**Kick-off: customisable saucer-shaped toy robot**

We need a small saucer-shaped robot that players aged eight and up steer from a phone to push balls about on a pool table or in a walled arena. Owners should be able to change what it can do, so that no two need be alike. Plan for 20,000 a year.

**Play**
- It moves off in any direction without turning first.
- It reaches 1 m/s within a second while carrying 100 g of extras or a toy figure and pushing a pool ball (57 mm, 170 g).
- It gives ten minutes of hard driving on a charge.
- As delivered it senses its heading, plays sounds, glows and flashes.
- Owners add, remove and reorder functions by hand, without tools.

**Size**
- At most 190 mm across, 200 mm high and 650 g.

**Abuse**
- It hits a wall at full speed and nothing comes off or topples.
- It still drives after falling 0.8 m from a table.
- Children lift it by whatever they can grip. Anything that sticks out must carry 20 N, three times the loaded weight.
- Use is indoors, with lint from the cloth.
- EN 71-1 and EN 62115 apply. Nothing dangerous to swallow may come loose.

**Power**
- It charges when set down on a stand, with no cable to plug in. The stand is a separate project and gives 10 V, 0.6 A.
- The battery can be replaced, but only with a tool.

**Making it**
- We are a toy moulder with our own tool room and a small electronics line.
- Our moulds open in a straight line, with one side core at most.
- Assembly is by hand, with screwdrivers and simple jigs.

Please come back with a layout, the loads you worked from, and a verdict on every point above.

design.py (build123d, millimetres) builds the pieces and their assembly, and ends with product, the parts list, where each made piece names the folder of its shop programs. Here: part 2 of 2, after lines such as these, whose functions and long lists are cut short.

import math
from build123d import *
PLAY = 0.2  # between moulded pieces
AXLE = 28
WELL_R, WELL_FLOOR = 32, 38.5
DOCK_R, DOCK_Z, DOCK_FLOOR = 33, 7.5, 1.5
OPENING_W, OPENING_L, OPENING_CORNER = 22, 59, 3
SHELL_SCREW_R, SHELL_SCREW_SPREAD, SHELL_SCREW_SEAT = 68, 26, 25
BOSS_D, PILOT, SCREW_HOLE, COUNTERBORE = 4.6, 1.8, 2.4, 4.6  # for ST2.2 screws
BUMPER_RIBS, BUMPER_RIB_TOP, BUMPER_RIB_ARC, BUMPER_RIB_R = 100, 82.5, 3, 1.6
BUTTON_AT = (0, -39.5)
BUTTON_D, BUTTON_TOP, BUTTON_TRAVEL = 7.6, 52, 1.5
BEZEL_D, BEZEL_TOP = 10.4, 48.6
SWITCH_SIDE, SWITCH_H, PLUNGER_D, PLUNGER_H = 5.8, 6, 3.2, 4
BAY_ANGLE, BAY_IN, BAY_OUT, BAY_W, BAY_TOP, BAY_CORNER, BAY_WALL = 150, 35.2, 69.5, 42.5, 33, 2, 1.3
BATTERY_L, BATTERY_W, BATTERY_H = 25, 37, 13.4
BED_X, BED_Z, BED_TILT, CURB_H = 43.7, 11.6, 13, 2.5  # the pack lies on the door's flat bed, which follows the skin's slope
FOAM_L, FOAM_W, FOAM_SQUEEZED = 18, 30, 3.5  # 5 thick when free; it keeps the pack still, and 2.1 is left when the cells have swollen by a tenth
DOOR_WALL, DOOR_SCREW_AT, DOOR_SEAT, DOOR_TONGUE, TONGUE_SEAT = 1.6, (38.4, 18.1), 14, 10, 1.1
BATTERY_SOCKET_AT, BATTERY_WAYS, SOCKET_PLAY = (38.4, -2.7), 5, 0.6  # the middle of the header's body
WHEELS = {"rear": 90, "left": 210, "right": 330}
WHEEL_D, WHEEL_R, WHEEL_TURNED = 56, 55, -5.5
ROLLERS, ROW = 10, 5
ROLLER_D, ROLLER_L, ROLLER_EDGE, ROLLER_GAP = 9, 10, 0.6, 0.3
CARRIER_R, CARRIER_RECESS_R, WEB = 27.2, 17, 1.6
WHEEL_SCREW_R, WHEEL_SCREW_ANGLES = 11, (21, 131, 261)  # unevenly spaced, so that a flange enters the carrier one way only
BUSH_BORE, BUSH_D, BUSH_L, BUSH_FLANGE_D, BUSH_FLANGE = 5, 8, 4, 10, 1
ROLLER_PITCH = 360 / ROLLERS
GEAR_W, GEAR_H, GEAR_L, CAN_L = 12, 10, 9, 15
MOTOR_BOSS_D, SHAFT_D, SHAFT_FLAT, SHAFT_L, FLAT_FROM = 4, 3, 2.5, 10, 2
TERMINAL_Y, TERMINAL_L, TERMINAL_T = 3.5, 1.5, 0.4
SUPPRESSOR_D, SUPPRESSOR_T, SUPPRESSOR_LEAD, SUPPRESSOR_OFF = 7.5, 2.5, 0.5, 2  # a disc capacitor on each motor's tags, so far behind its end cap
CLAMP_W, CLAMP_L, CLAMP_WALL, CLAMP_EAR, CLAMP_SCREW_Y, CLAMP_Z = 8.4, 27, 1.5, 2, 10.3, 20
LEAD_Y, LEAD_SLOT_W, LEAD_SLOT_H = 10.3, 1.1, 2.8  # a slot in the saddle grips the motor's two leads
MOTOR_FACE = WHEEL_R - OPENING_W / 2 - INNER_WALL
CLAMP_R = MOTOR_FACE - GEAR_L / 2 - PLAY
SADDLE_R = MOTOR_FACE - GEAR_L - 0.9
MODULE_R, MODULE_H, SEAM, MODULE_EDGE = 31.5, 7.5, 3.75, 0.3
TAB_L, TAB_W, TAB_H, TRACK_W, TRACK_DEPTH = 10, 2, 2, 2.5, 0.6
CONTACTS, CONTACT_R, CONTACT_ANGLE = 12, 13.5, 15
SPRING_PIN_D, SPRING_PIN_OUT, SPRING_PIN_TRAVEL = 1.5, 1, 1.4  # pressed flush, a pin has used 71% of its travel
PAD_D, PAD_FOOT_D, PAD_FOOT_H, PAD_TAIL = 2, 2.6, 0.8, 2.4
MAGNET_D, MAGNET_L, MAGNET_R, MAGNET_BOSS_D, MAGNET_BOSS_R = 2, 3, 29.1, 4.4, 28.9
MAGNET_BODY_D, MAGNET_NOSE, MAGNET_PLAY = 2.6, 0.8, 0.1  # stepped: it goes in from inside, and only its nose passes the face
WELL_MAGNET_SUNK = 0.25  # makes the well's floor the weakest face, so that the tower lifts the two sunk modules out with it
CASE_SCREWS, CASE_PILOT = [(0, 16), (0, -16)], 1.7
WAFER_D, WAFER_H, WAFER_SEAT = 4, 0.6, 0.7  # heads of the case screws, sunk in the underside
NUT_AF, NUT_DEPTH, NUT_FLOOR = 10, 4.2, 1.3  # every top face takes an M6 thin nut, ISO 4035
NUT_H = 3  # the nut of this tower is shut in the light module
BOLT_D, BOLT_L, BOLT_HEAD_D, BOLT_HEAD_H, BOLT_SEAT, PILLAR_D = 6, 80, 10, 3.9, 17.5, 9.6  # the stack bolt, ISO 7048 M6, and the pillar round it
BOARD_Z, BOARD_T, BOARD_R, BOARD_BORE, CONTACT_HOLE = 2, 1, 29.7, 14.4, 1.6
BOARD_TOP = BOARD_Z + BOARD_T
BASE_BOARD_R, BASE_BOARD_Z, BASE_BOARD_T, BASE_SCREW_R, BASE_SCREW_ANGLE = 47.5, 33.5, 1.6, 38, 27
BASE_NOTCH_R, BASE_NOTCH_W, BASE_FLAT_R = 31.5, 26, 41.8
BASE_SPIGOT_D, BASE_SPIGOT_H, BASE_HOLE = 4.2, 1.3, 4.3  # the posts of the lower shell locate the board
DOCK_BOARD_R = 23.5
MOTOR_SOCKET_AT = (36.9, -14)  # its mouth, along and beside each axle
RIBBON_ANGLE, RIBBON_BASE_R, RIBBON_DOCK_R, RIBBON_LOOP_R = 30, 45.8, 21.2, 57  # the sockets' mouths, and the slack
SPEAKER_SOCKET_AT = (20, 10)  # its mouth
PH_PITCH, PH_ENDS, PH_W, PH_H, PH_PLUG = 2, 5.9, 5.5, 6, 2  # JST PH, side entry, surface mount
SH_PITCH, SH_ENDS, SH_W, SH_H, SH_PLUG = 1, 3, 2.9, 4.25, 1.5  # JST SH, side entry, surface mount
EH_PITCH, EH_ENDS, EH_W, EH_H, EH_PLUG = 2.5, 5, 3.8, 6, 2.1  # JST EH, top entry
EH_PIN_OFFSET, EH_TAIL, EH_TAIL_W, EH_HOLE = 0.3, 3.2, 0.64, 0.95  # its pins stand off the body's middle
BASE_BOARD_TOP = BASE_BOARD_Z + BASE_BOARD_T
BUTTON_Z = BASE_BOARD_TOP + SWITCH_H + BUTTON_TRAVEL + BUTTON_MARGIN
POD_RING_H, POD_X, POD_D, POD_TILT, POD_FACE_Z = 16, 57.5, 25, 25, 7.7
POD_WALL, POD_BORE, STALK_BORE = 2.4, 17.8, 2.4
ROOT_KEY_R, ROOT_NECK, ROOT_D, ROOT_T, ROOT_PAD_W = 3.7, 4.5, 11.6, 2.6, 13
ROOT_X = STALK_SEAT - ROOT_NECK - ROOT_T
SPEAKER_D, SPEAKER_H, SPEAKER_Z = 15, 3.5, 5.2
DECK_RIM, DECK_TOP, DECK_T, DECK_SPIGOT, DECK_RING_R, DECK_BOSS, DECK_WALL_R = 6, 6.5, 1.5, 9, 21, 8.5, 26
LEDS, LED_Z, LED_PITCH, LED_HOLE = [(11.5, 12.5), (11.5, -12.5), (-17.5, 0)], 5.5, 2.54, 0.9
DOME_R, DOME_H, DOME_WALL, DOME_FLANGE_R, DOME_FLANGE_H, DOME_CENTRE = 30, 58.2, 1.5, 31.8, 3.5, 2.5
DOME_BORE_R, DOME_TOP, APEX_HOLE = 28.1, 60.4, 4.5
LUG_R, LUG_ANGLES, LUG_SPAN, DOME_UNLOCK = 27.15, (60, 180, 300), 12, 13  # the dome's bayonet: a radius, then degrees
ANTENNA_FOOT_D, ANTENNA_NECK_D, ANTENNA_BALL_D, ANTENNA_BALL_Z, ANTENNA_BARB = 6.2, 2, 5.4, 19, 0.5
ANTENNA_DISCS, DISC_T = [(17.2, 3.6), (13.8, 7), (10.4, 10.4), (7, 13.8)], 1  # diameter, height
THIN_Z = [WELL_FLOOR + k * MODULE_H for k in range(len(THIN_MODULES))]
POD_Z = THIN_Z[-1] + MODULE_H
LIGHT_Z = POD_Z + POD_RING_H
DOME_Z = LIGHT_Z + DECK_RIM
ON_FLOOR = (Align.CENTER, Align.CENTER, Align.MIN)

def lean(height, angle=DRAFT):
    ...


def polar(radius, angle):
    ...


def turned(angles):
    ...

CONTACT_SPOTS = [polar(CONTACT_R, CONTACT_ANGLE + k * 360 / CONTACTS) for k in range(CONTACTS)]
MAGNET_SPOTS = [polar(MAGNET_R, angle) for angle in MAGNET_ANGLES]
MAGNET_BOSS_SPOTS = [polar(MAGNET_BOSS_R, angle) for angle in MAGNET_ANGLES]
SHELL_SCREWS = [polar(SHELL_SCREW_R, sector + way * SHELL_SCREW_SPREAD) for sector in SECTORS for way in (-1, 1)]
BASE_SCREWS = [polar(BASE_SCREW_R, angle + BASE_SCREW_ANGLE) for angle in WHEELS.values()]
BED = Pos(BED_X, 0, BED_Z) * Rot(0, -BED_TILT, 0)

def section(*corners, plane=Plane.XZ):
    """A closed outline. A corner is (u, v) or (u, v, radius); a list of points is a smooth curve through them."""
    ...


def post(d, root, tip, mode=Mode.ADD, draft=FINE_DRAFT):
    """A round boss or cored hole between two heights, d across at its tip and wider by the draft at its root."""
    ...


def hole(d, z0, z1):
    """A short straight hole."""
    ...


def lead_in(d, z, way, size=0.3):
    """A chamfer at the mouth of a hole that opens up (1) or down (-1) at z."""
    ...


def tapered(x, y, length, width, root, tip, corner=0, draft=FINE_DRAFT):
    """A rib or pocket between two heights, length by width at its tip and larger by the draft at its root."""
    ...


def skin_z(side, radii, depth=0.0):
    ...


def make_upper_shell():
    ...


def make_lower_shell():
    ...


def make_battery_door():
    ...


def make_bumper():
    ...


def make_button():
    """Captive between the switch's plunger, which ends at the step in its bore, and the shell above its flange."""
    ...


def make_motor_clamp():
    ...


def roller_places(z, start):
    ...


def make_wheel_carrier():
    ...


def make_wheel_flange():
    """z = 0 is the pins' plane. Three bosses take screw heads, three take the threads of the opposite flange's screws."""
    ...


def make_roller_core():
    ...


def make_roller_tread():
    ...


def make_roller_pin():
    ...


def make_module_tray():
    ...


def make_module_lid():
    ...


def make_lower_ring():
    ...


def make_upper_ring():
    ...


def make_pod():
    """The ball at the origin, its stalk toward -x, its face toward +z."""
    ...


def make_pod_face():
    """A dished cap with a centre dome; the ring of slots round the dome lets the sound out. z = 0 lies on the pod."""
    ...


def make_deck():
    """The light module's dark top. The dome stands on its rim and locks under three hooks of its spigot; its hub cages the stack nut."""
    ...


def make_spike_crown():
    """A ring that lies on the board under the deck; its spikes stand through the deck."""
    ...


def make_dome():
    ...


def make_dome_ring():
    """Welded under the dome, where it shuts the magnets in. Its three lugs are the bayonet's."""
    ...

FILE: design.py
def make_antenna():
    """z = 0 stands on the dome; the barb below it is pushed through the apex."""
    neck, catch = APEX_HOLE / 2 - 0.05, -DOME_WALL
    with BuildPart() as antenna:
        barb = [(0, catch - 1.6), (neck - 0.4, catch - 1.6), (neck + ANTENNA_BARB, catch - 0.5), (neck + ANTENNA_BARB, catch), (neck, catch)]
        revolve(section(*barb, (neck, 0), (ANTENNA_FOOT_D / 2, 0), (ANTENNA_NECK_D / 2, ANTENNA_BALL_Z - 2), (0, ANTENNA_BALL_Z - 2)), Axis.Z)
        for d, z in ANTENNA_DISCS:
            root = DISC_T / 2 + lean(d / 2, 1.5)
            revolve(section((0, z - root), (d / 2, z - DISC_T / 2, 0.4), (d / 2, z + DISC_T / 2, 0.4), (0, z + root)), Axis.Z)
        with Locations((0, 0, ANTENNA_BALL_Z)):
            Sphere(ANTENNA_BALL_D / 2)
    return antenna.part


def make_short_contact_pad():
    """The well's contact: its tail is soldered through the base board, and its foot stands on it."""
    tail, foot, top = SPRING_PIN_D / 2, PAD_FOOT_D / 2, WELL_FLOOR - BASE_BOARD_TOP
    with BuildPart() as pad:
        revolve(section((0, -PAD_TAIL), (tail, -PAD_TAIL, 0.2), (tail, 0), (foot, 0, 0.2), (foot, PAD_FOOT_H, 0.2), (PAD_D / 2, PAD_FOOT_H), (PAD_D / 2, top, 0.2), (0, top)), Axis.Z)
    return pad.part


# ---------------------------------------------------------------- bare boards


def make_module_board():
    """The outline of every board in the tower; its notches go round the magnets and clock it."""
    with BuildPart() as board:
        with BuildSketch():
            Circle(BOARD_R)
            Circle(BOARD_BORE / 2, mode=Mode.SUBTRACT)
            with Locations(*MAGNET_BOSS_SPOTS):
                Circle(MAGNET_BOSS_D / 2 + PLAY, mode=Mode.SUBTRACT)
            with Locations(*CASE_SCREWS):
                Circle(SCREW_HOLE / 2, mode=Mode.SUBTRACT)
            with Locations(*CONTACT_SPOTS):
                Circle(CONTACT_HOLE / 2, mode=Mode.SUBTRACT)
        extrude(amount=BOARD_T)
    return board.part


def make_pod_board():
    with BuildPart() as board:
        add(make_module_board())
        with BuildSketch():
            with PolarLocations(ROOT_X - 0.3 + 5, 2):
                RectangleRounded(10, ROOT_PAD_W + 0.8, 1)
        extrude(amount=BOARD_T, mode=Mode.SUBTRACT)
    return board.part


def make_dock_board():
    with BuildPart() as board:
        with BuildSketch():
            Circle(DOCK_BOARD_R)
            Circle(BOARD_BORE / 2, mode=Mode.SUBTRACT)
            with Locations(*CASE_SCREWS):
                Circle(SCREW_HOLE / 2, mode=Mode.SUBTRACT)
            with Locations(*CONTACT_SPOTS):
                Circle(CONTACT_HOLE / 2, mode=Mode.SUBTRACT)
        extrude(amount=BOARD_T)
    return board.part


def make_base_board():
    with BuildPart() as board:
        with BuildSketch():
            Circle(BASE_BOARD_R)
            Circle(BOARD_BORE / 2, mode=Mode.SUBTRACT)
            with PolarLocations(BASE_NOTCH_R + 10, 3, WHEELS["rear"]):
                RectangleRounded(20, BASE_NOTCH_W, 2, mode=Mode.SUBTRACT)
            with PolarLocations(BASE_FLAT_R + 10, 3, WHEELS["rear"]):
                Rectangle(20, OPENING_L, mode=Mode.SUBTRACT)
            with Locations(*BASE_SCREWS):
                Circle(BASE_HOLE / 2, mode=Mode.SUBTRACT)
            with Locations(*CONTACT_SPOTS):
                Circle(CONTACT_HOLE / 2, mode=Mode.SUBTRACT)
            with turned([BAY_ANGLE]), Locations((BATTERY_SOCKET_AT[0] + EH_PIN_OFFSET, BATTERY_SOCKET_AT[1])), GridLocations(0, EH_PITCH, 1, BATTERY_WAYS):
                Circle(EH_HOLE / 2, mode=Mode.SUBTRACT)
        extrude(amount=BASE_BOARD_T)
    return board.part


# ---------------------------------------------------------------- bought parts


def can_outline(more=0.0):
    with BuildSketch() as outline:
        Circle(GEAR_W / 2 + more)
        Rectangle(GEAR_W + 2, GEAR_H + 2 * more, mode=Mode.INTERSECT)
    return outline.sketch.face()


def shaft_outline(more=0.0):
    with BuildSketch() as outline:
        Circle((SHAFT_D + more) / 2)
        with Locations((SHAFT_FLAT - SHAFT_D / 2 + more / 2, 0)):
            Rectangle(SHAFT_D, SHAFT_D, align=(Align.MIN, Align.CENTER), mode=Mode.SUBTRACT)
    return outline.sketch.face()


def make_gearmotor():
    """Front plate at z = 0, gearhead and can below it, two solder tags at the back."""
    with BuildPart() as motor:
        with Locations((0, 0, -GEAR_L)):
            Box(GEAR_W, GEAR_H, GEAR_L, align=ON_FLOOR)
        extrude(Plane.XY.offset(-GEAR_L - CAN_L) * can_outline(), CAN_L)
        post(MOTOR_BOSS_D, 0, 0.7, draft=0)
        post(5, -GEAR_L - CAN_L, -GEAR_L - CAN_L - 1, draft=0)
        with Locations(*[(way * TERMINAL_Y, 0, -GEAR_L - CAN_L - TERMINAL_L) for way in (1, -1)]):
            Box(TERMINAL_T, 1.5, TERMINAL_L, align=ON_FLOOR)
        hole(SHAFT_D + 0.04, 1 - GEAR_L, 1)
    return motor.part


def make_motor_capacitor():
    """z = 0 is the motor's end cap; the two leads lie along the insides of its tags."""
    middle, lead_x = -SUPPRESSOR_OFF - SUPPRESSOR_D / 2, TERMINAL_Y - (TERMINAL_T + SUPPRESSOR_LEAD) / 2
    with BuildPart() as capacitor:
        with Locations((0, 0, middle)):
            Cylinder(SUPPRESSOR_D / 2, SUPPRESSOR_T, rotation=(90, 0, 0))
        fillet(capacitor.edges().filter_by(GeomType.CIRCLE), SUPPRESSOR_T / 3)
        with Locations((lead_x, 0, middle), (-lead_x, 0, middle)):
            Box(SUPPRESSOR_LEAD, SUPPRESSOR_LEAD, -middle - PLAY, align=ON_FLOOR)
    return capacitor.part


def make_motor_shaft():
    with BuildPart() as shaft:
        post(SHAFT_D, 1.05 - GEAR_L, FLAT_FROM, draft=0)
        extrude(Plane.XY.offset(FLAT_FROM) * shaft_outline(), SHAFT_L - FLAT_FROM)
    return shaft.part


def make_stub_bush():
    with BuildPart() as bush:
        post(BUSH_FLANGE_D, 0, BUSH_FLANGE, draft=0)
        post(BUSH_D, 0, BUSH_L, draft=0)
        hole(BUSH_BORE, 0, BUSH_L)
        lead_in(BUSH_BORE, 0, -1)
    return bush.part


def make_battery():
    with BuildPart() as battery:
        Box(BATTERY_L, BATTERY_W, BATTERY_H, align=ON_FLOOR)
        fillet(battery.edges(), 1.5)
    return battery.part


def make_battery_pad():
    with BuildPart() as pad:
        Box(FOAM_L, FOAM_W, FOAM_SQUEEZED, align=ON_FLOOR)
    return pad.part


def make_switch():
    with BuildPart() as switch:
        Box(SWITCH_SIDE, SWITCH_SIDE, SWITCH_H, align=ON_FLOOR)
        hole(PLUNGER_D + 0.1, 1, SWITCH_H)
    return switch.part


def make_switch_plunger():
    with BuildPart() as plunger:
        post(PLUNGER_D, 1 + BUTTON_TRAVEL, SWITCH_H + PLUNGER_H, draft=0)
    return plunger.part


def make_speaker():
    """Its rim at z = 0, the magnet below."""
    with BuildPart() as speaker:
        radius = SPEAKER_D / 2
        revolve(section((0, -0.4), (radius - 1, -0.4), (radius - 1, 0), (radius, 0), (radius, -2), (4, -2), (4, -SPEAKER_H), (0, -SPEAKER_H)), Axis.Z)
    return speaker.part


def make_led():
    with BuildPart() as led:
        revolve(section((0, 0), (1.9, 0), (1.9, 1), (1.5, 1), (1.5, 5.2, 1.45), (0, 5.2)), Axis.Z)
        with Locations((LED_PITCH / 2, 0, -4), (-LED_PITCH / 2, 0, -4)):
            Box(0.5, 0.5, 4, align=ON_FLOOR)
    return led.part


def make_light_board():
    with BuildPart() as board:
        add(make_module_board())
        with Locations(*LEDS), Locations((LED_PITCH / 2, 0), (-LED_PITCH / 2, 0)):
            hole(LED_HOLE, 0, BOARD_T)
    return board.part


def spring_pin(height, out=0.0):
    """One through-board contact: a plunger below, a flat pad above, and a collar that stands on the board. z = 0 is the module's underside."""
    # One solid, as it sits: the plunger springs out 1 mm when its module is lifted
    barrel_r, mouth, collar = SPRING_PIN_D / 2, SPRING_PIN_TRAVEL - SPRING_PIN_OUT + 0.1, BOARD_TOP + PAD_FOOT_H
    with BuildPart() as pin:
        pad = [(PAD_FOOT_D / 2, BOARD_TOP), (PAD_FOOT_D / 2, collar), (PAD_D / 2, collar), (PAD_D / 2, height, 0.2), (0, height)]
        revolve(section((0, -out), (0.5, -out, 0.3), (0.5, mouth), (barrel_r, mouth), (barrel_r, BOARD_TOP), *pad), Axis.Z)
    return pin.part


def make_spring_pin():
    return spring_pin(MODULE_H)


def make_long_spring_pin():
    return spring_pin(POD_RING_H)


def make_dock_pin():
    return spring_pin(MODULE_H, SPRING_PIN_OUT)


def make_magnet():
    """Its nose's face at z = 0."""
    nose, body = MAGNET_D / 2, MAGNET_BODY_D / 2
    with BuildPart() as magnet:
        revolve(section((0, 0), (nose - 0.1, 0), (nose, 0.1), (nose, MAGNET_NOSE), (body, MAGNET_NOSE), (body, MAGNET_L - 0.15), (body - 0.15, MAGNET_L), (0, MAGNET_L)), Axis.Z)
    return magnet.part


def nut(thread, across, height):
    with BuildPart() as part:
        with BuildSketch():
            RegularPolygon(across / 2, 6, major_radius=False)
            Circle(thread / 2, mode=Mode.SUBTRACT)
        extrude(amount=height)
        edge = across * 0.06
        revolve(section((0, 0), (across / 2, 0), (across * 0.6, edge), (across * 0.6, height - edge), (across / 2, height), (0, height)), Axis.Z, mode=Mode.INTERSECT)
    return part.part


def make_stack_nut():
    return nut(BOLT_D, NUT_AF, NUT_H)


def make_stack_bolt():
    with BuildPart() as bolt:
        shank, head = BOLT_D / 2, BOLT_HEAD_D / 2
        revolve(section((0, -BOLT_L), (shank - 0.6, -BOLT_L), (shank, 0.6 - BOLT_L), (shank, 0), (head, 0), (head, BOLT_HEAD_H, 0.6), (0, BOLT_HEAD_H)), Axis.Z)
        cross_recess(BOLT_HEAD_H, BOLT_D * 1.2)
    return bolt.part


def make_dock_nut():
    return nut(2, 4, 1.6)


def cross_recess(top, size):
    with turned((0, 90)):
        add(tapered(0, 0, size * 0.5, size * 0.15, top, top - size * 0.4, draft=15), mode=Mode.SUBTRACT)


def pan_screw(d, length, head_d, head_h):
    with BuildPart() as screw:
        revolve(section((0, -length), (0.1 * d, -length), (d / 2, 0.8 * d - length), (d / 2, 0), (head_d / 2, 0), (head_d / 2, head_h, head_h / 2), (0, head_h)), Axis.Z)
        cross_recess(head_h, d * 1.2)
    return screw.part


def wafer_screw(d, length, point):
    with BuildPart() as screw:
        revolve(section((0, -length), (d / 2 - point, -length), (d / 2, point - length), (d / 2, 0), (WAFER_D / 2, 0), (WAFER_D / 2, WAFER_H, 0.2), (0, WAFER_H)), Axis.Z)
        cross_recess(WAFER_H, d * 1.2)
    return screw.part


def make_shell_screw():
    return pan_screw(2.9, 9.5, 5.5, 2.4)


def make_small_screw():
    return pan_screw(2.2, 6.5, 4.2, 1.8)


def make_case_screw():
    return wafer_screw(2, 6.5, 0.3)


def make_machine_screw():
    return wafer_screw(2, 7, 0.2)


def socket(ways, pitch, ends, width, height):
    """A shrouded header that stands on z = 0, with a keyway in one wall."""
    with BuildPart() as part:
        Box((ways - 1) * pitch + ends, width, height, align=ON_FLOOR)
        add(plug(ways, pitch, width, height, 1), mode=Mode.SUBTRACT)
    return part.part


def plug(ways, pitch, width, height, proud):
    """Drawn as it sits in its socket."""
    with BuildPart() as part:
        with Locations((0, 0, 1.2)):
            Box((ways + 0.4) * pitch, width - 1.2, height - 1.2 + proud, align=ON_FLOOR)
        with Locations((0, width / 4, 1.2)):
            Box(pitch / 2, width / 2, height - 1.2, align=ON_FLOOR)
        with Locations((0, 0, height)):
            Box((ways + 0.9) * pitch, width - 1.2, proud, align=ON_FLOOR)
    return part.part


def make_motor_socket():
    return socket(2, PH_PITCH, PH_ENDS, PH_W, PH_H)


def make_motor_plug():
    return plug(2, PH_PITCH, PH_W, PH_H, PH_PLUG)


def make_battery_socket():
    with BuildPart() as header:
        add(socket(BATTERY_WAYS, EH_PITCH, EH_ENDS, EH_W, EH_H))
        with Locations((0, EH_PIN_OFFSET, -EH_TAIL)), GridLocations(EH_PITCH, 0, BATTERY_WAYS, 1):
            Box(EH_TAIL_W, EH_TAIL_W, EH_TAIL, align=ON_FLOOR)
    return header.part


def make_battery_plug():
    return plug(BATTERY_WAYS, EH_PITCH, EH_W, EH_H, EH_PLUG)


def make_ribbon_socket():
    return socket(CONTACTS, SH_PITCH, SH_ENDS, SH_W, SH_H)


def make_ribbon_plug():
    return plug(CONTACTS, SH_PITCH, SH_W, SH_H, SH_PLUG)


def make_speaker_socket():
    return socket(2, SH_PITCH, SH_ENDS, SH_W, SH_H)


def make_speaker_plug():
    return plug(2, SH_PITCH, SH_W, SH_H, SH_PLUG)


# ---------------------------------------------------------------- where things stand

UPSIDE_DOWN = Rot(180, 0, 0)
AXLES = [Rot(0, 0, angle) for angle in WHEELS.values()]
MOTORS = [axle * Plane((MOTOR_FACE, 0, AXLE), x_dir=(0, 1, 0), z_dir=(1, 0, 0)).location for axle in AXLES]
HUBS = [axle * Pos(WHEEL_R, 0, AXLE) * Rot(0, 90, 0) * Rot(0, 0, WHEEL_TURNED) for axle in AXLES]
FLANGE_SIDES = [Pos(0, 0, ROW) * Rot(0, 0, ROLLER_PITCH / 2), Pos(0, 0, -ROW) * UPSIDE_DOWN]
ROLLER_PLACES = [hub * place for hub in HUBS for place in roller_places(ROW, ROLLER_PITCH / 2) + roller_places(-ROW, 0)]
BAY = Rot(0, 0, BAY_ANGLE)
PODS = [Pos(way * POD_X, 0, POD_Z + POD_RING_H / 2) * Rot(90 - POD_TILT, 0, 0) * Rot(0, 0, turn) for way, turn in ((1, 0), (-1, 180))]
MOTOR_SOCKETS = [axle * Pos(*MOTOR_SOCKET_AT, BASE_BOARD_TOP + PH_W / 2) * Rot(-90, 0, 0) * Pos(0, 0, -PH_H) for axle in AXLES]
BATTERY_SOCKET = BAY * Pos(*BATTERY_SOCKET_AT, BASE_BOARD_Z) * Rot(0, 0, 90) * UPSIDE_DOWN
RIBBON = Rot(0, 0, RIBBON_ANGLE)
RIBBON_SOCKETS = [RIBBON * Plane((r - SH_H, 0, z + SH_W / 2), x_dir=(0, 1, 0), z_dir=(1, 0, 0)).location for r, z in ((RIBBON_DOCK_R, DOCK_Z + BOARD_TOP), (RIBBON_BASE_R, BASE_BOARD_TOP))]
SPEAKER_SOCKETS = [Rot(0, 0, turn) * Pos(*SPEAKER_SOCKET_AT, POD_Z + BOARD_TOP + SH_W / 2) * Rot(90, 0, 0) * Pos(0, 0, -SH_H) for turn in (0, 180)]
PACK = BAY * BED * Pos(BATTERY_L / 2, 0, 0)
MODULE_Z = THIN_Z + [POD_Z, LIGHT_Z]
FACES_UP = MODULE_Z + [DOME_Z]  # each face on which something stands
MAGNET_TOPS = [WELL_FLOOR - WELL_MAGNET_SUNK] + FACES_UP[1:]


def names(piece, count, first=0):
    return [f"{piece}-{k + 1}" for k in range(first, first + count)]


def at(place, *point):
    return [round(v, 3) for v in (place * Pos(*point)).position]


def along(place, *way):
    return [round(v, 5) for v in (place * Pos(*way)).position - place.position]


def wire(body, d, colour, *points):
    return {"d": d, "finish": f"{colour} plastic", "through": [[body, at(place, *point), along(place, *way)] for place, point, way in points]}


def put(copies, way=None, travel=20):
    return {"put": copies, "from": way, "travel": travel} if way else {"put": copies}


if __name__ == "__main__":
    upper_shell, lower_shell, bumper, battery_door, button = make_upper_shell(), make_lower_shell(), make_bumper(), make_battery_door(), make_button()
    motor_clamp, wheel_carrier, wheel_flange = make_motor_clamp(), make_wheel_carrier(), make_wheel_flange()
    roller_core, roller_tread, roller_pin = make_roller_core(), make_roller_tread(), make_roller_pin()
    module_tray, module_lid, lower_ring, upper_ring = make_module_tray(), make_module_lid(), make_lower_ring(), make_upper_ring()
    pod, pod_face, deck, spike_crown, dome, antenna = make_pod(), make_pod_face(), make_deck(), make_spike_crown(), make_dome(), make_antenna()
    dome_ring, short_pad, pod_board, long_pin = make_dome_ring(), make_short_contact_pad(), make_pod_board(), make_long_spring_pin()
    base_board, dock_board, module_board, light_board = make_base_board(), make_dock_board(), make_module_board(), make_light_board()
    gearmotor, motor_shaft, stub_bush, battery = make_gearmotor(), make_motor_shaft(), make_stub_bush(), make_battery()
    switch, switch_plunger, speaker, led = make_switch(), make_switch_plunger(), make_speaker(), make_led()
    pin, dock_pin, magnet, stack_nut, dock_nut = make_spring_pin(), make_dock_pin(), make_magnet(), make_stack_nut(), make_dock_nut()
    stack_bolt, battery_pad, motor_capacitor = make_stack_bolt(), make_battery_pad(), make_motor_capacitor()
    shell_screw, small_screw, case_screw, machine_screw = make_shell_screw(), make_small_screw(), make_case_screw(), make_machine_screw()
    motor_socket, motor_plug, battery_socket, battery_plug = make_motor_socket(), make_motor_plug(), make_battery_socket(), make_battery_plug()
    ribbon_socket, ribbon_plug, speaker_socket, speaker_plug = make_ribbon_socket(), make_ribbon_plug(), make_speaker_socket(), make_speaker_plug()

    assembly = Compound(children=[
        Pos(0, 0, 0) * lower_shell,  # Lower shell-1
        Pos(0, 0, 0) * upper_shell,  # Upper shell-1
        Pos(0, 0, AXLE) * bumper,  # Bumper-1
        *[Pos(*spot, SHELL_SCREW_SEAT) * UPSIDE_DOWN * shell_screw for spot in SHELL_SCREWS],  # Shell screw
        *[place * gearmotor for place in MOTORS],  # Gearmotor
        *[place * Pos(0, 0, -GEAR_L - CAN_L) * motor_capacitor for place in MOTORS],  # Motor capacitor
        *[hub * Pos(0, 0, MOTOR_FACE - WHEEL_R) * motor_shaft for hub in HUBS],  # Motor shaft
        *[axle * Pos(CLAMP_R, 0, CLAMP_Z) * motor_clamp for axle in AXLES],  # Motor clamp
        *[axle * Pos(CLAMP_R, way * CLAMP_SCREW_Y, CLAMP_Z + CLAMP_EAR) * small_screw for axle in AXLES for way in (1, -1)],  # Clamp screw
        *[hub * Pos(0, 0, OPENING_W / 2 - BUSH_FLANGE) * stub_bush for hub in HUBS],  # Stub bush
        *[hub * wheel_carrier for hub in HUBS],  # Wheel carrier
        *[hub * side * wheel_flange for hub in HUBS for side in FLANGE_SIDES],  # Wheel flange
        *[hub * FLANGE_SIDES[0] * Pos(*polar(WHEEL_SCREW_R, angle), 1.5 * WEB - ROW) * small_screw for hub in HUBS for angle in WHEEL_SCREW_ANGLES],  # Wheel screw
        *[place * roller_pin for place in ROLLER_PLACES],  # Roller pin
        *[place * roller_core for place in ROLLER_PLACES],  # Roller core
        *[place * roller_tread for place in ROLLER_PLACES],  # Roller tread
        PACK * battery,  # Battery-1
        PACK * Pos(0, 0, BATTERY_H) * battery_pad,  # Battery pad-1
        BAY * battery_door,  # Battery door-1
        BAY * Pos(*DOOR_SCREW_AT, DOOR_SEAT - DOOR_WALL) * UPSIDE_DOWN * small_screw,  # Door screw-1
        Pos(0, 0, BASE_BOARD_Z) * base_board,  # Base board-1
        *[Pos(*spot, BASE_BOARD_TOP) * shell_screw for spot in BASE_SCREWS],  # Board screw
        *[Pos(*spot, BASE_BOARD_TOP) * short_pad for spot in CONTACT_SPOTS],  # Short contact pad
        Pos(*BUTTON_AT, BASE_BOARD_TOP) * switch,  # Switch-1
        Pos(*BUTTON_AT, BASE_BOARD_TOP) * switch_plunger,  # Switch plunger-1
        Pos(*BUTTON_AT, BUTTON_Z) * button,  # Button-1
        *[place * motor_socket for place in MOTOR_SOCKETS],  # Motor socket
        *[place * motor_plug for place in MOTOR_SOCKETS],  # Motor plug
        BATTERY_SOCKET * battery_socket,  # Battery socket-1
        BATTERY_SOCKET * battery_plug,  # Battery plug-1
        *[place * ribbon_socket for place in RIBBON_SOCKETS],  # Ribbon socket
        *[place * ribbon_plug for place in RIBBON_SOCKETS],  # Ribbon plug
        Pos(0, 0, DOCK_Z + BOARD_Z) * dock_board,  # Dock board-1
        *[Pos(*spot, DOCK_Z) * dock_pin for spot in CONTACT_SPOTS],  # Dock pin
        *[Pos(*spot, DOCK_Z + BOARD_TOP) * dock_nut for spot in CASE_SCREWS],  # Dock nut
        *[Pos(*spot, DOCK_Z + WAFER_SEAT) * UPSIDE_DOWN * machine_screw for spot in CASE_SCREWS],  # Machine screw
        *[Pos(0, 0, z) * module_tray for z in THIN_Z + [LIGHT_Z]],  # Module tray
        *[Pos(0, 0, z) * module_lid for z in THIN_Z],  # Module lid
        Pos(0, 0, THIN_Z[0] + BOARD_Z) * module_board,  # Computer board-1
        *[Pos(0, 0, z + BOARD_Z) * module_board for z in THIN_Z[1:3]],  # Glow board
        Pos(0, 0, THIN_Z[3] + BOARD_Z) * module_board,  # Radio board-1
        Pos(0, 0, THIN_Z[4] + BOARD_Z) * module_board,  # Inertial board-1
        *[Pos(*spot, z) * pin for z in THIN_Z + [LIGHT_Z] for spot in CONTACT_SPOTS],  # Spring pin
        *[Pos(*spot, z + WAFER_SEAT) * UPSIDE_DOWN * case_screw for z in MODULE_Z for spot in CASE_SCREWS],  # Case screw
        Pos(0, 0, LIGHT_Z + BOARD_Z) * stack_nut,  # Stack nut-1
        Pos(0, 0, BOLT_SEAT) * UPSIDE_DOWN * stack_bolt,  # Stack bolt-1
        *[Pos(*spot, z) * UPSIDE_DOWN * magnet for z in MAGNET_TOPS for spot in MAGNET_SPOTS],  # Top magnet
        *[Pos(*spot, z) * magnet for z in FACES_UP + [DOCK_Z] for spot in MAGNET_SPOTS],  # Bottom magnet
        Pos(0, 0, POD_Z) * lower_ring,  # Lower ring-1
        Pos(0, 0, POD_Z) * upper_ring,  # Upper ring-1
        Pos(0, 0, POD_Z + BOARD_Z) * pod_board,  # Pod board-1
        *[Pos(*spot, POD_Z) * long_pin for spot in CONTACT_SPOTS],  # Long spring pin
        *[place * speaker_socket for place in SPEAKER_SOCKETS],  # Speaker socket
        *[place * speaker_plug for place in SPEAKER_SOCKETS],  # Speaker plug
        *[place * pod for place in PODS],  # Pod
        *[place * Pos(0, 0, POD_FACE_Z) * pod_face for place in PODS],  # Pod face
        *[place * Pos(0, 0, SPEAKER_Z) * speaker for place in PODS],  # Speaker
        Pos(0, 0, LIGHT_Z + BOARD_Z) * light_board,  # Light board-1
        *[Pos(*spot, LIGHT_Z + LED_Z) * led for spot in LEDS],  # LED
        Pos(0, 0, LIGHT_Z) * spike_crown,  # Spike crown-1
        Pos(0, 0, LIGHT_Z) * deck,  # Deck-1
        Pos(0, 0, DOME_Z) * dome,  # Dome-1
        Pos(0, 0, DOME_Z) * dome_ring,  # Dome ring-1
        Pos(0, 0, DOME_Z + DOME_TOP) * antenna,  # Antenna-1
    ])

    GREEN, BLACK = "#239a3c plastic", "#262626 plastic"
    UP, DOWN = [0, 0, 1], [0, 0, -1]
    PER_WHEEL = 2 * ROLLERS
    UNSCREWED, LIFT_AND_TURN = 34 * 360, {"slide": [0, 25], "turn": [-180, 180]}

    def made(name, material, finish):
        return {name: {"folder": name.lower().replace(" ", "_"), "material": material, "finish": finish}}

    def bought(name, what, material, finish, grams):
        return {name: {"bought": what, "material": material, "finish": finish, "grams": grams}}

    def screw(name, what, d, pitch, length, grams, material="steel", finish="zinc steel"):
        thread = {"male": True, "d": d, "pitch": pitch, "from": [0, 0, 0], "to": [0, 0, -length]}
        return {name: {"bought": what, "material": material, "finish": finish, "grams": grams, "threads": [thread]}}

    MOTOR = "N20 DC gear motor 6 V 50:1, 1.6 A at stall"
    SWITCH = "latching push switch 5.8 x 5.8, 30 V 0.1 A, with return spring"
    SPRING_PIN = "through-board spring-loaded contact pin 1.5 x {} with flat pad end, 1.4 mm travel, 0.3 N at 1 mm, 2 A, gilded"
    MAGNET = "stepped neodymium magnet N52, 2.6 x 3 with a 2 x 0.8 nose, nickel plated"

    # What carries what, from the well up
    boards = ["Computer board-1", "Glow board-1", "Glow board-2", "Radio board-1", "Inertial board-1", "Pod board-1", "Light board-1"]
    trays = names("Module tray", 5) + ["Lower ring-1", "Module tray-6"]
    tops = ["Upper shell-1"] + names("Module lid", 5) + ["Upper ring-1", "Deck-1"]
    pins = [names("Spring pin", CONTACTS, m * CONTACTS) for m in range(5)] + [names("Long spring pin", CONTACTS), names("Spring pin", CONTACTS, 5 * CONTACTS)]
    top_magnets = [names("Top magnet", 3, 3 * m) for m in range(8)]
    bottom_magnets = [names("Bottom magnet", 3, 3 * m) for m in range(9)]
    soldered = {board: list(pins[m]) for m, board in enumerate(boards)}
    soldered["Pod board-1"] += names("Speaker socket", 2)
    soldered["Light board-1"] += names("LED", 3)
    soldered["Dock board-1"] = names("Dock pin", CONTACTS) + ["Ribbon socket-1"]

    soldered["Base board-1"] = names("Short contact pad", CONTACTS) + names("Motor socket", 3) + ["Ribbon socket-2", "Battery socket-1", "Switch-1"]
    rollers = range(len(ROLLER_PLACES))
    levels = ["saucer", "computer module", "lower glow module", "upper glow module", "radio module", "inertial module", "pod module", "light module", "dome"]
    modules = {levels[m + 1]: [trays[m], tops[m + 1], board, *soldered[board], *bottom_magnets[m], *top_magnets[m + 1]] for m, board in enumerate(boards)}
    for m in range(7):
        modules[levels[m + 1]] += names("Case screw", 2, 2 * m)
    modules["pod module"] += [copy for piece in ("Pod", "Pod face", "Speaker", "Speaker plug") for copy in names(piece, 2)]
    modules["light module"] += ["Spike crown-1", "Stack nut-1"]

    def drive_steps(w, wheel):
        """The wheel is stacked lying on its inner flange, all from one side, and isn't turned until its screws are in."""
        out, inward = along(HUBS[w], 0, 0, 1), along(HUBS[w], 0, 0, -1)
        mine = range(w * PER_WHEEL, (w + 1) * PER_WHEEL)
        steps = [{"group": f"roller {k + 1}", "steps": [put([f"Roller core-{k + 1}"]), *[put([f"Roller {part}-{k + 1}"], along(ROLLER_PLACES[k], 0, 0, 1), 14) for part in ("tread", "pin")]]} for k in mine]
        return steps + [{"group": f"{wheel} drive", "steps": [
            put([f"Wheel flange-{2 * w + 2}"]),
            *[put([f"@roller {k + 1}"], out, 12) for k in mine[ROLLERS:]], put([f"Wheel carrier-{w + 1}"], out, 18),
            *[put([f"@roller {k + 1}"], out, 15) for k in mine[:ROLLERS]], put([f"Wheel flange-{2 * w + 1}"], out, 18),
            put(names("Wheel screw", 3, 3 * w), out), put([f"Gearmotor-{w + 1}", f"Motor shaft-{w + 1}"], inward, 12),
            put([f"Motor capacitor-{w + 1}"], inward, 8), put([f"Stub bush-{w + 1}"], out, 8)]}]

    def fitted(name, piece, *steps):
        return {"group": name, "steps": [put([piece]), *steps]}

    def plug_in(copy, socket_at):
        return {"put": [copy], "path": [along(socket_at, 0, 0, 5.5), [0, 0, 25]]}

    def module_halves(m, on_board=()):
        return [fitted(f"board {m + 1}", boards[m], put(pins[m], UP, 6), *on_board), fitted(f"top {m + 1}", tops[m + 1], put(top_magnets[m + 1], DOWN, 12)),
                fitted(f"tray {m + 1}", trays[m], put(bottom_magnets[m], UP, 12))]

    def module_steps(m, on_board=(), inside=()):
        closing = put([f"@board {m + 1}"], UP, 12), *inside, put([f"@top {m + 1}"], UP), put(names("Case screw", 2, 2 * m), DOWN, 12)
        return [*module_halves(m, on_board), fitted(f"module {m + 1}", f"@tray {m + 1}", *closing)]

    def pod_steps(p):
        front = along(PODS[p], 0, 0, 1)
        return [fitted(f"face {p + 1}", f"Pod face-{p + 1}", put([f"Speaker-{p + 1}"], along(PODS[p], 0, 0, -1), 8)), fitted(f"pod {p + 1}", f"Pod-{p + 1}", put([f"@face {p + 1}"], front, 12))]

    def sideways(run):
        """The rollers' turns for a run along x: they take up the part of it that lies along their wheel's axle."""
        return {f"roller {k + 1}": round(-math.degrees(run * along(HUBS[k // PER_WHEEL], 0, 0, 1)[0] / (ROLLER_D / 2))) for k in rollers[PER_WHEEL:]}

    def motor_lead(axle, socket_at, way, colour):
        """From its tag along the motor, through the saddle's slot, up in the base board's notch and over the clamp to its plug."""
        tag_r, x, slot_z = MOTOR_FACE - GEAR_L - CAN_L - TERMINAL_L / 2, MOTOR_SOCKET_AT[0] + way * PH_PITCH / 2, AXLE - LEAD_SLOT_H + 1.2 - 0.55 * way
        tag = [((tag_r, y, AXLE), (0, 1, 0)) for y in (TERMINAL_Y + 0.2, GEAR_W / 2 + 0.5)] if way < 0 else [((tag_r, -TERMINAL_Y, AXLE - 0.75), (0, 0, -1)), ((tag_r - 0.5, 2, AXLE - 4.5), (0, 1, 0))]
        run = [((SADDLE_R - 7, LEAD_Y, slot_z), (1, 0, 0)), ((SADDLE_R, LEAD_Y, slot_z), (1, 0, 0)), ((x, LEAD_Y, BASE_BOARD_Z - 1), (0, 0, 1)), ((x, LEAD_Y - 6, BASE_BOARD_TOP + 4), (0, -1, 0))]
        return wire("saucer", 1, colour, *[(axle, *point) for point in tag + run], (socket_at, (way * PH_PITCH / 2, 0, PH_H + PH_PLUG), (0, 0, -1)))

    def battery_lead(k, colour):
        """Along the pack's end and through the alcove, with slack enough that the pack lies outside the bay while its plug is pulled."""
        side, x, z = -BATTERY_W / 2 - 0.55, BATTERY_SOCKET_AT[0], BED_Z + 6 - 1.2 * k
        return wire("saucer", 1.1, colour, (PACK, (6, side, BATTERY_H / 2 + 1 - 1.2 * k), (-1, 0, 0)), (BAY, (x + 4.5, side - 0.5, z), (-1, 0, 0)), (BAY, (x, side + 4, z), (0, 1, 0)),
                    (BATTERY_SOCKET, (k * EH_PITCH, 0, EH_H + EH_PLUG), (0, 0, -1)))

    # Rails. BAT: 7.4 V from the protected 2S pack, 2.2 A at rated load and 5.2 A at most, by two wires and two 3 A contacts a pole to the base board's 2.6 A resettable fuse.
    # VM: BAT behind the power transistor, which the button switches directly, so the button cuts all three drives. It sags to 4.8 V with an empty pack and three motors starting.
    # 3V3: 0.6 A from the base board's step-down converter (3.8 V in at least), fed from VM or from CHG, so that the tower's lights show the charge with the button off.
    # CHG: 10 V 0.6 A by the dock pins, the ribbon and a diode to the base board's 0.3 A charger; the pack's thermistor comes by the middle battery wire.
    # It comes from the maker's charging stand, a separate unit with a module's top face, on which the robot is set down between games.
    # Each wheel motor (0.55 A rated, 1.6 A stalled): a DRV8833 (2.7 to 10.8 V, both bridges in parallel, 3 A), its own pair and PH plug; it brakes by the shorted bridge.
    # 100 nF across each motor's tags keeps the brushes' noise off its pair, and so away from the radio and the stack's bus.
    # A shunt under each bridge limits it to 1.54 A and is read by the controller, which shuts a motor off after 0.5 s over 0.8 A. No encoders: the gyro holds the heading.
    # The controller lowers the motors' voltage as their current falls, which keeps the robot within 1.35 m/s, and ramps its speed at 2 m/s2 at most.
    # Tower: VM behind a 0.75 A resettable fuse, 3V3, ground and signals rise through the twelve pads and spring pins to the computer, glow, radio, inertial, pod and light boards.
    # Each speaker: an amplifier on the pod board, a pair through the stalk and an SH plug.
    cables = [
        *[motor_lead(axle, socket_at, way, colour) for axle, socket_at in zip(AXLES, MOTOR_SOCKETS) for way, colour in ((1, "red"), (-1, "black"))],
        *[battery_lead(k, colour) for k, colour in enumerate(("black", "black", "yellow", "red", "red"), -2)],
        # The ribbon is twelve wires wide; d is its thickness
        wire("saucer", 0.8, "grey", (RIBBON_SOCKETS[0], (0, 0, SH_H + SH_PLUG), (0, 0, 1)), (RIBBON, (RIBBON_BASE_R, 0, DOCK_Z + 9), (1, 0, 0.3)), (RIBBON, (RIBBON_LOOP_R, 0, AXLE), (0, 0, 1)),
             (RIBBON_SOCKETS[1], (0, 0, SH_H + SH_PLUG), (0, 0, -1))),
        *[wire("pod module", 0.7, colour, (socket_at, (way * SH_PITCH / 2, 0, SH_H + SH_PLUG), (0, 0, 1)), (Rot(0, 0, 180 * p), (ROOT_X, way * 0.45, POD_Z + POD_RING_H / 2), (1, 0, 0)),
               (Rot(0, 0, 180 * p), (POD_X - POD_BORE / 2, way * 0.45, POD_Z + POD_RING_H / 2), (1, 0, 0)), (PODS[p], (-5.5, way * (1 - 2 * p), SPEAKER_Z - 2), (0, 0, 1)))
          for p, socket_at in enumerate(SPEAKER_SOCKETS) for way, colour in ((1, "red"), (-1, "black"))],
    ]

    product = {
        "name": "Zozbot modular saucer robot",
        "yearly": 20000,
        "pieces": {
            **made("Upper shell", "ABS", GREEN), **made("Lower shell", "ABS", GREEN), **made("Battery door", "ABS", GREEN),
            **made("Bumper", "TPE", BLACK), **made("Button", "ABS", BLACK), **made("Motor clamp", "PA6", BLACK),
            **made("Wheel carrier", "PA6", BLACK), **made("Wheel flange", "PA6", BLACK),
            **made("Roller core", "acetal (POM)", "white plastic"), **made("Roller tread", "TPU", "white plastic"), **made("Roller pin", "stainless steel 304", "stainless steel"),
            **made("Module tray", "PC", "clear"), **made("Module lid", "PC", "clear"), **made("Dome", "PC", "clear"), **made("Dome ring", "PC", "clear"),
            **made("Lower ring", "PC", GREEN), **made("Upper ring", "PC", GREEN), **made("Pod", "PC", GREEN), **made("Pod face", "ABS", BLACK),
            **made("Deck", "ABS", "#333333 plastic"), **made("Spike crown", "TPU", GREEN), **made("Antenna", "TPU", GREEN),
            **made("Short contact pad", "brass C260", "gold"),
            **{name: made(name, "FR4", "#1fa51f plastic")[name] for name in ("Base board", "Dock board", "Computer board", "Radio board", "Glow board", "Inertial board", "Pod board", "Light board")},
            **bought("Gearmotor", MOTOR, "steel", "zinc steel", 9), **bought("Motor shaft", MOTOR, "steel", "steel", 1),
            **bought("Motor capacitor", "ceramic disc capacitor 100 nF 50 V, 7.5 mm", "ceramic", "orange plastic", 0.2),
            **bought("Stub bush", "sintered bronze flanged bush 5x8x4", "bronze", "bronze", 1),
            **bought("Battery", "LiPo battery pack 2S 7.4 V 600 mAh (two 652535 cells, 10C in bursts) with protection, balancer and thermistor", "lithium polymer", "blue plastic", 28),
            **bought("Battery pad", "self-adhesive PU foam 18 x 30 x 5", "foam", BLACK, 0.1),
            **bought("Switch", SWITCH, "PA6", BLACK, 0.4), **bought("Switch plunger", SWITCH, "acetal (POM)", "white plastic", 0.1),
            **bought("Speaker", "miniature speaker 15 mm 8 ohm 0.5 W", "steel", "blackened steel", 1.4),
            "LED": {"bought": "LED 3", "finish": "clear"},
            **bought("Spring pin", SPRING_PIN.format(MODULE_H), "brass", "gold", 0.13), **bought("Long spring pin", SPRING_PIN.format(POD_RING_H), "brass", "gold", 0.35),
            **bought("Dock pin", SPRING_PIN.format(MODULE_H) + ", extended", "brass", "gold", 0.13),
            # 2.4 N a pair: 7.2 N a face against the pins' 3.6 N, and 5 N at the well's floor
            **bought("Top magnet", MAGNET, "neodymium", "chrome", 0.1), **bought("Bottom magnet", MAGNET, "neodymium", "chrome", 0.1),
            "Stack nut": {"bought": "ISO4035 M6"}, "Dock nut": {"bought": "ISO4032 M2"},
            **{name: {"bought": "TAPPING 2.9x9.5"} for name in ("Shell screw", "Board screw")},
            **{name: {"bought": "TAPPING 2.2x6.5"} for name in ("Clamp screw", "Wheel screw", "Door screw")},
            **screw("Case screw", "wafer-head cross-recessed thread-forming screw for plastics 2x6.5", 2, -0.8, 6.5, 0.2),
            **screw("Machine screw", "wafer-head cross-recessed machine screw M2x7 with nylon locking patch", 2, 0.4, 7, 0.2),
            **screw("Stack bolt", "ISO 7048 cross-recessed cheese-head screw M6x80, aluminium, black anodised", BOLT_D, 1, BOLT_L, 6, "aluminium", "black anodised aluminium"),
            **bought("Motor socket", "JST S2B-PH-SM4 header 2 A", "PA6", "white plastic", 0.3), **bought("Motor plug", "JST PHR-2 plug 2 A", "PA6", "white plastic", 0.1),
            **bought("Battery socket", "JST B5B-EH header, 3 A a contact, 6 A doubled", "PA6", "white plastic", 0.3), **bought("Battery plug", "JST EHR-5 plug, 3 A a contact, 6 A doubled", "PA6", "white plastic", 0.3),
            **bought("Ribbon socket", "JST SM12B-SRSS header 1 A", "PA6", "white plastic", 0.3), **bought("Ribbon plug", "JST SHR-12 plug 1 A", "PA6", "white plastic", 0.2),
            **bought("Speaker socket", "JST SM02B-SRSS header 1 A", "PA6", "white plastic", 0.1), **bought("Speaker plug", "JST SHR-02 plug 1 A", "PA6", "white plastic", 0.1),
        },
        "bodies": {
            "saucer": ["Lower shell-1", "Upper shell-1"],
            **{f"{wheel} wheel": [f"Wheel carrier-{w + 1}", f"Motor shaft-{w + 1}", *names("Wheel flange", 2, 2 * w), *names("Wheel screw", 3, 3 * w), *names("Roller pin", PER_WHEEL, w * PER_WHEEL)]
               for w, wheel in enumerate(WHEELS)},
            **{f"roller {k + 1}": [f"Roller core-{k + 1}", f"Roller tread-{k + 1}"] for k in rollers},
            "button": ["Button-1", "Switch plunger-1"],
            "stack bolt": ["Stack bolt-1"],
            **modules,
            "dome": ["Dome-1", "Dome ring-1", "Antenna-1", *bottom_magnets[7]],
        },
        "joins": [
            *[[f"Wheel carrier-{w}", f"Motor shaft-{w}", "press"] for w in (1, 2, 3)],  # a push fit: the flat drives, and the shaft's shoulder and the stub bush keep the wheel on
            *[[f"Motor capacitor-{w}", f"Gearmotor-{w}", "solder"] for w in (1, 2, 3)],
            ["Battery pad-1", "Lower shell-1", "glue"],
            *[[f"Roller tread-{k + 1}", f"Roller core-{k + 1}", "overmould"] for k in rollers],
            ["Button-1", "Switch plunger-1", "press"],  # a push fit that may be slack; the cap is captive under the shell
            ["Antenna-1", "Dome-1", "snap"],
            *[[part, board, "solder"] for board, parts in soldered.items() for part in parts],
            # Plugs hold by their detents and pull out by hand
            *[[plug_copy, plug_copy.replace("plug", "socket"), "press"] for plug_copy in names("Motor plug", 3) + names("Ribbon plug", 2) + names("Speaker plug", 2) + ["Battery plug-1"]],
            # The lips of their pockets hold the magnets; the glue only keeps them from rattling
            *[[copy, top, "glue"] for top, three in zip(tops, top_magnets) for copy in three],
            *[[copy, bottom, "glue"] for bottom, three in zip(trays + ["Dome ring-1", "Lower shell-1"], bottom_magnets) for copy in three],
            ["Dome ring-1", "Dome-1", "weld"],  # ultrasonic; the ridge is drawn as it lies after welding
            *[[f"Pod face-{p}", f"{other}-{p}", "glue"] for p in (1, 2) for other in ("Pod", "Speaker")],
        ],
        "joints": [
            *[{"name": f"{wheel} wheel", "type": "hinge", "on": "saucer", "moves": f"{wheel} wheel", "at": at(hub, 0, 0, 0), "axis": along(hub, 0, 0, 1)} for wheel, hub in zip(WHEELS, HUBS)],
            *[{"name": f"roller {k + 1}", "type": "hinge", "on": f"{list(WHEELS)[k // PER_WHEEL]} wheel", "moves": f"roller {k + 1}", "at": at(place, 0, 0, 0), "axis": along(place, 0, 0, 1)}
              for k, place in enumerate(ROLLER_PLACES)],
            # The switch has its own stops, spring and latch
            {"name": "button", "type": "slide", "on": "saucer", "moves": "button", "at": [*BUTTON_AT, BEZEL_TOP], "axis": DOWN, "range": [0, BUTTON_TRAVEL], "holds_by": ["Switch plunger-1", "Switch-1"]},
            # The bolt, drawn up to 0.1 N m (80 N), clamps all seven modules to the saucer; a bump asks 55 N at 1.17 m/s and 63 N at the controller's limit. A tower one thin module lower keeps this bolt; still lower ones take a 50, 60 or 70 mm bolt from the box.
            # After 4 turns it is free of the nut in the light module and pulls right out
            {"name": "stack bolt", "type": "screw", "on": "light module", "moves": "stack bolt", "at": [0, 0, BOLT_SEAT], "axis": DOWN, "pitch": 1, "range": [0, UNSCREWED],
             "comes_out": True, "lifted": True, "holds_by": ["Stack bolt-1", "Stack nut-1"]},
            # A module lifts off against its magnets; with its tabs out of their pockets it turns without end in the tracks, until they drop in again.
            *[{"name": levels[m + 1], "type": "turn-slide", "on": levels[m], "moves": levels[m + 1], "at": [0, 0, z], "axis": UP, "range": LIFT_AND_TURN, "comes_out": True,
               "after": {"stack bolt": UNSCREWED, f"{levels[m + 1]}.slide": TAB_H - TRACK_DEPTH + 0.1}, "lifted": True,
               "holds_by": [bottom_magnets[m][0], top_magnets[m][0]]} for m, z in enumerate(MODULE_Z)],
            # The dome's bayonet bears the robot's weight; its magnets are the detent that keeps it locked
            {"name": "dome", "type": "turn-slide", "on": "light module", "moves": "dome", "at": [0, 0, DOME_Z], "axis": UP, "range": {**LIFT_AND_TURN, "turn": [0, DOME_UNLOCK]}, "comes_out": True,
             "after": {"dome.turn": DOME_UNLOCK}, "holds_by": [bottom_magnets[7][0], top_magnets[7][0]]},
        ],
        "drives": [{"joint": f"{wheel} wheel", "by": [f"Gearmotor-{w + 1}", f"Motor shaft-{w + 1}"], "rated": 0.025, "peak": 0.08, "speed": 2400, "brake": False} for w, wheel in enumerate(WHEELS)],
        "rolls": {"along": [1, 0, 0], "wheels": [[f"{wheel} wheel", *names("Roller tread", PER_WHEEL, w * PER_WHEEL)] for w, wheel in enumerate(WHEELS)]},
        "tools": [{"on": "Deck-1", "at": [0, 0, LIGHT_Z + DECK_TOP], "payload_kg": 0.1}],
        "cables": cables,
        "order": [
            *[step for w, wheel in enumerate(WHEELS) for step in drive_steps(w, wheel)],
            fitted("dock board", "Dock board-1", put(names("Dock pin", CONTACTS), UP, 6), put(["Ribbon socket-1"], UP, 8), plug_in("Ribbon plug-1", RIBBON_SOCKETS[0])),
            fitted("base board", "Base board-1", put(names("Motor socket", 3) + ["Ribbon socket-2"], UP, 8), put(names("Short contact pad", CONTACTS), UP, 6), put(["Battery socket-1"], DOWN, 8),
                   put(["Switch-1", "Switch plunger-1"], UP, 8), put(["Button-1"], UP, 8)),
            fitted("upper half", "Upper shell-1", put(top_magnets[0], DOWN)),
            *[step for m in range(5) for step in module_steps(m)], *pod_steps(0), *pod_steps(1),
            *module_steps(5, [put(names("Speaker socket", 2), UP, 8)], [put(["@pod 1"], UP), put(["@pod 2"], UP), *[plug_in(f"Speaker plug-{p + 1}", place) for p, place in enumerate(SPEAKER_SOCKETS)]]),
            *module_halves(6, [put(names("LED", 3), UP, 8)]),
            fitted("module 7", "@top 7", *[put([piece], DOWN, 18) for piece in ("Stack nut-1", "Spike crown-1", "@board 7", "@tray 7")], put(names("Case screw", 2, 12), DOWN, 12)),
            fitted("dome", "Dome ring-1", put(bottom_magnets[7], UP, 8), put(["Dome-1"], UP, 8), put(["Antenna-1"], UP, 8)),
            # All that is wired lies in the lower shell and is plugged in from above; the upper shell is a plain lid
            put(["Lower shell-1"]), put(bottom_magnets[8], UP, 30), put(["@dock board"], UP, 35), put(names("Machine screw", 2), DOWN, 12), put(names("Dock nut", 2), UP, 30),
            *[put([f"@{wheel} drive"], UP, 40) for wheel in WHEELS], put(names("Motor clamp", 3), UP, 30), put(names("Clamp screw", 6), UP, 35),
            put(["@base board"], UP, 30), put(names("Board screw", 3), UP),
            *[plug_in(f"Motor plug-{w + 1}", place) for w, place in enumerate(MOTOR_SOCKETS)], plug_in("Ribbon plug-2", RIBBON_SOCKETS[1]),
            put(["Bumper-1"], UP, 40), put(["@upper half"], UP, 40), put(names("Shell screw", 6), DOWN, 35),
            put(["Battery pad-1"], DOWN, 35), put(["Battery plug-1"], DOWN, 35), put(["Battery-1"], DOWN, 35),
            {"put": ["Battery door-1"], "turn": {"at": at(BAY, BAY_OUT, 0, skin_z(-1, [BAY_OUT])[0]), "axis": along(BAY, 0, -1, 0), "angle": 35}, "from": along(BAY, -0.5, 0, -0.87), "travel": 25},
            put(["Door screw-1"], DOWN, 15),
            *[put([f"@module {m + 1}"], UP, 25) for m in range(7)], put(["Stack bolt-1"], DOWN, BOLT_L + 15),
            {"put": ["@dome"], "turn": {"at": [0, 0, DOME_Z], "axis": UP, "angle": DOME_UNLOCK}, "from": UP, "travel": 25},
        ],
        "show": [
            {"move": {"button": BUTTON_TRAVEL}, "seconds": 0.3}, {"move": {"button": 0}, "light": True, "seconds": 0.3},
            {"move": {"roll": 220, **sideways(220)}, "seconds": 1.3}, {"move": {"roll": -120, **sideways(-120)}, "seconds": 1.6}, {"move": {"roll": 0, **sideways(0)}, "seconds": 0.8},
            {"move": {"dome.turn": DOME_UNLOCK}, "seconds": 0.3}, {"move": {"dome.slide": 20}, "seconds": 0.6}, {"move": {"dome.slide": 0}, "seconds": 0.6}, {"move": {"dome.turn": 0}, "seconds": 0.3},
        ],
        "spec": {"size": [2 * BUMPER_RIB_TOP, 2 * BUMPER_RIB_TOP, 180], "grams": 500, "volts": 7.4},
    }
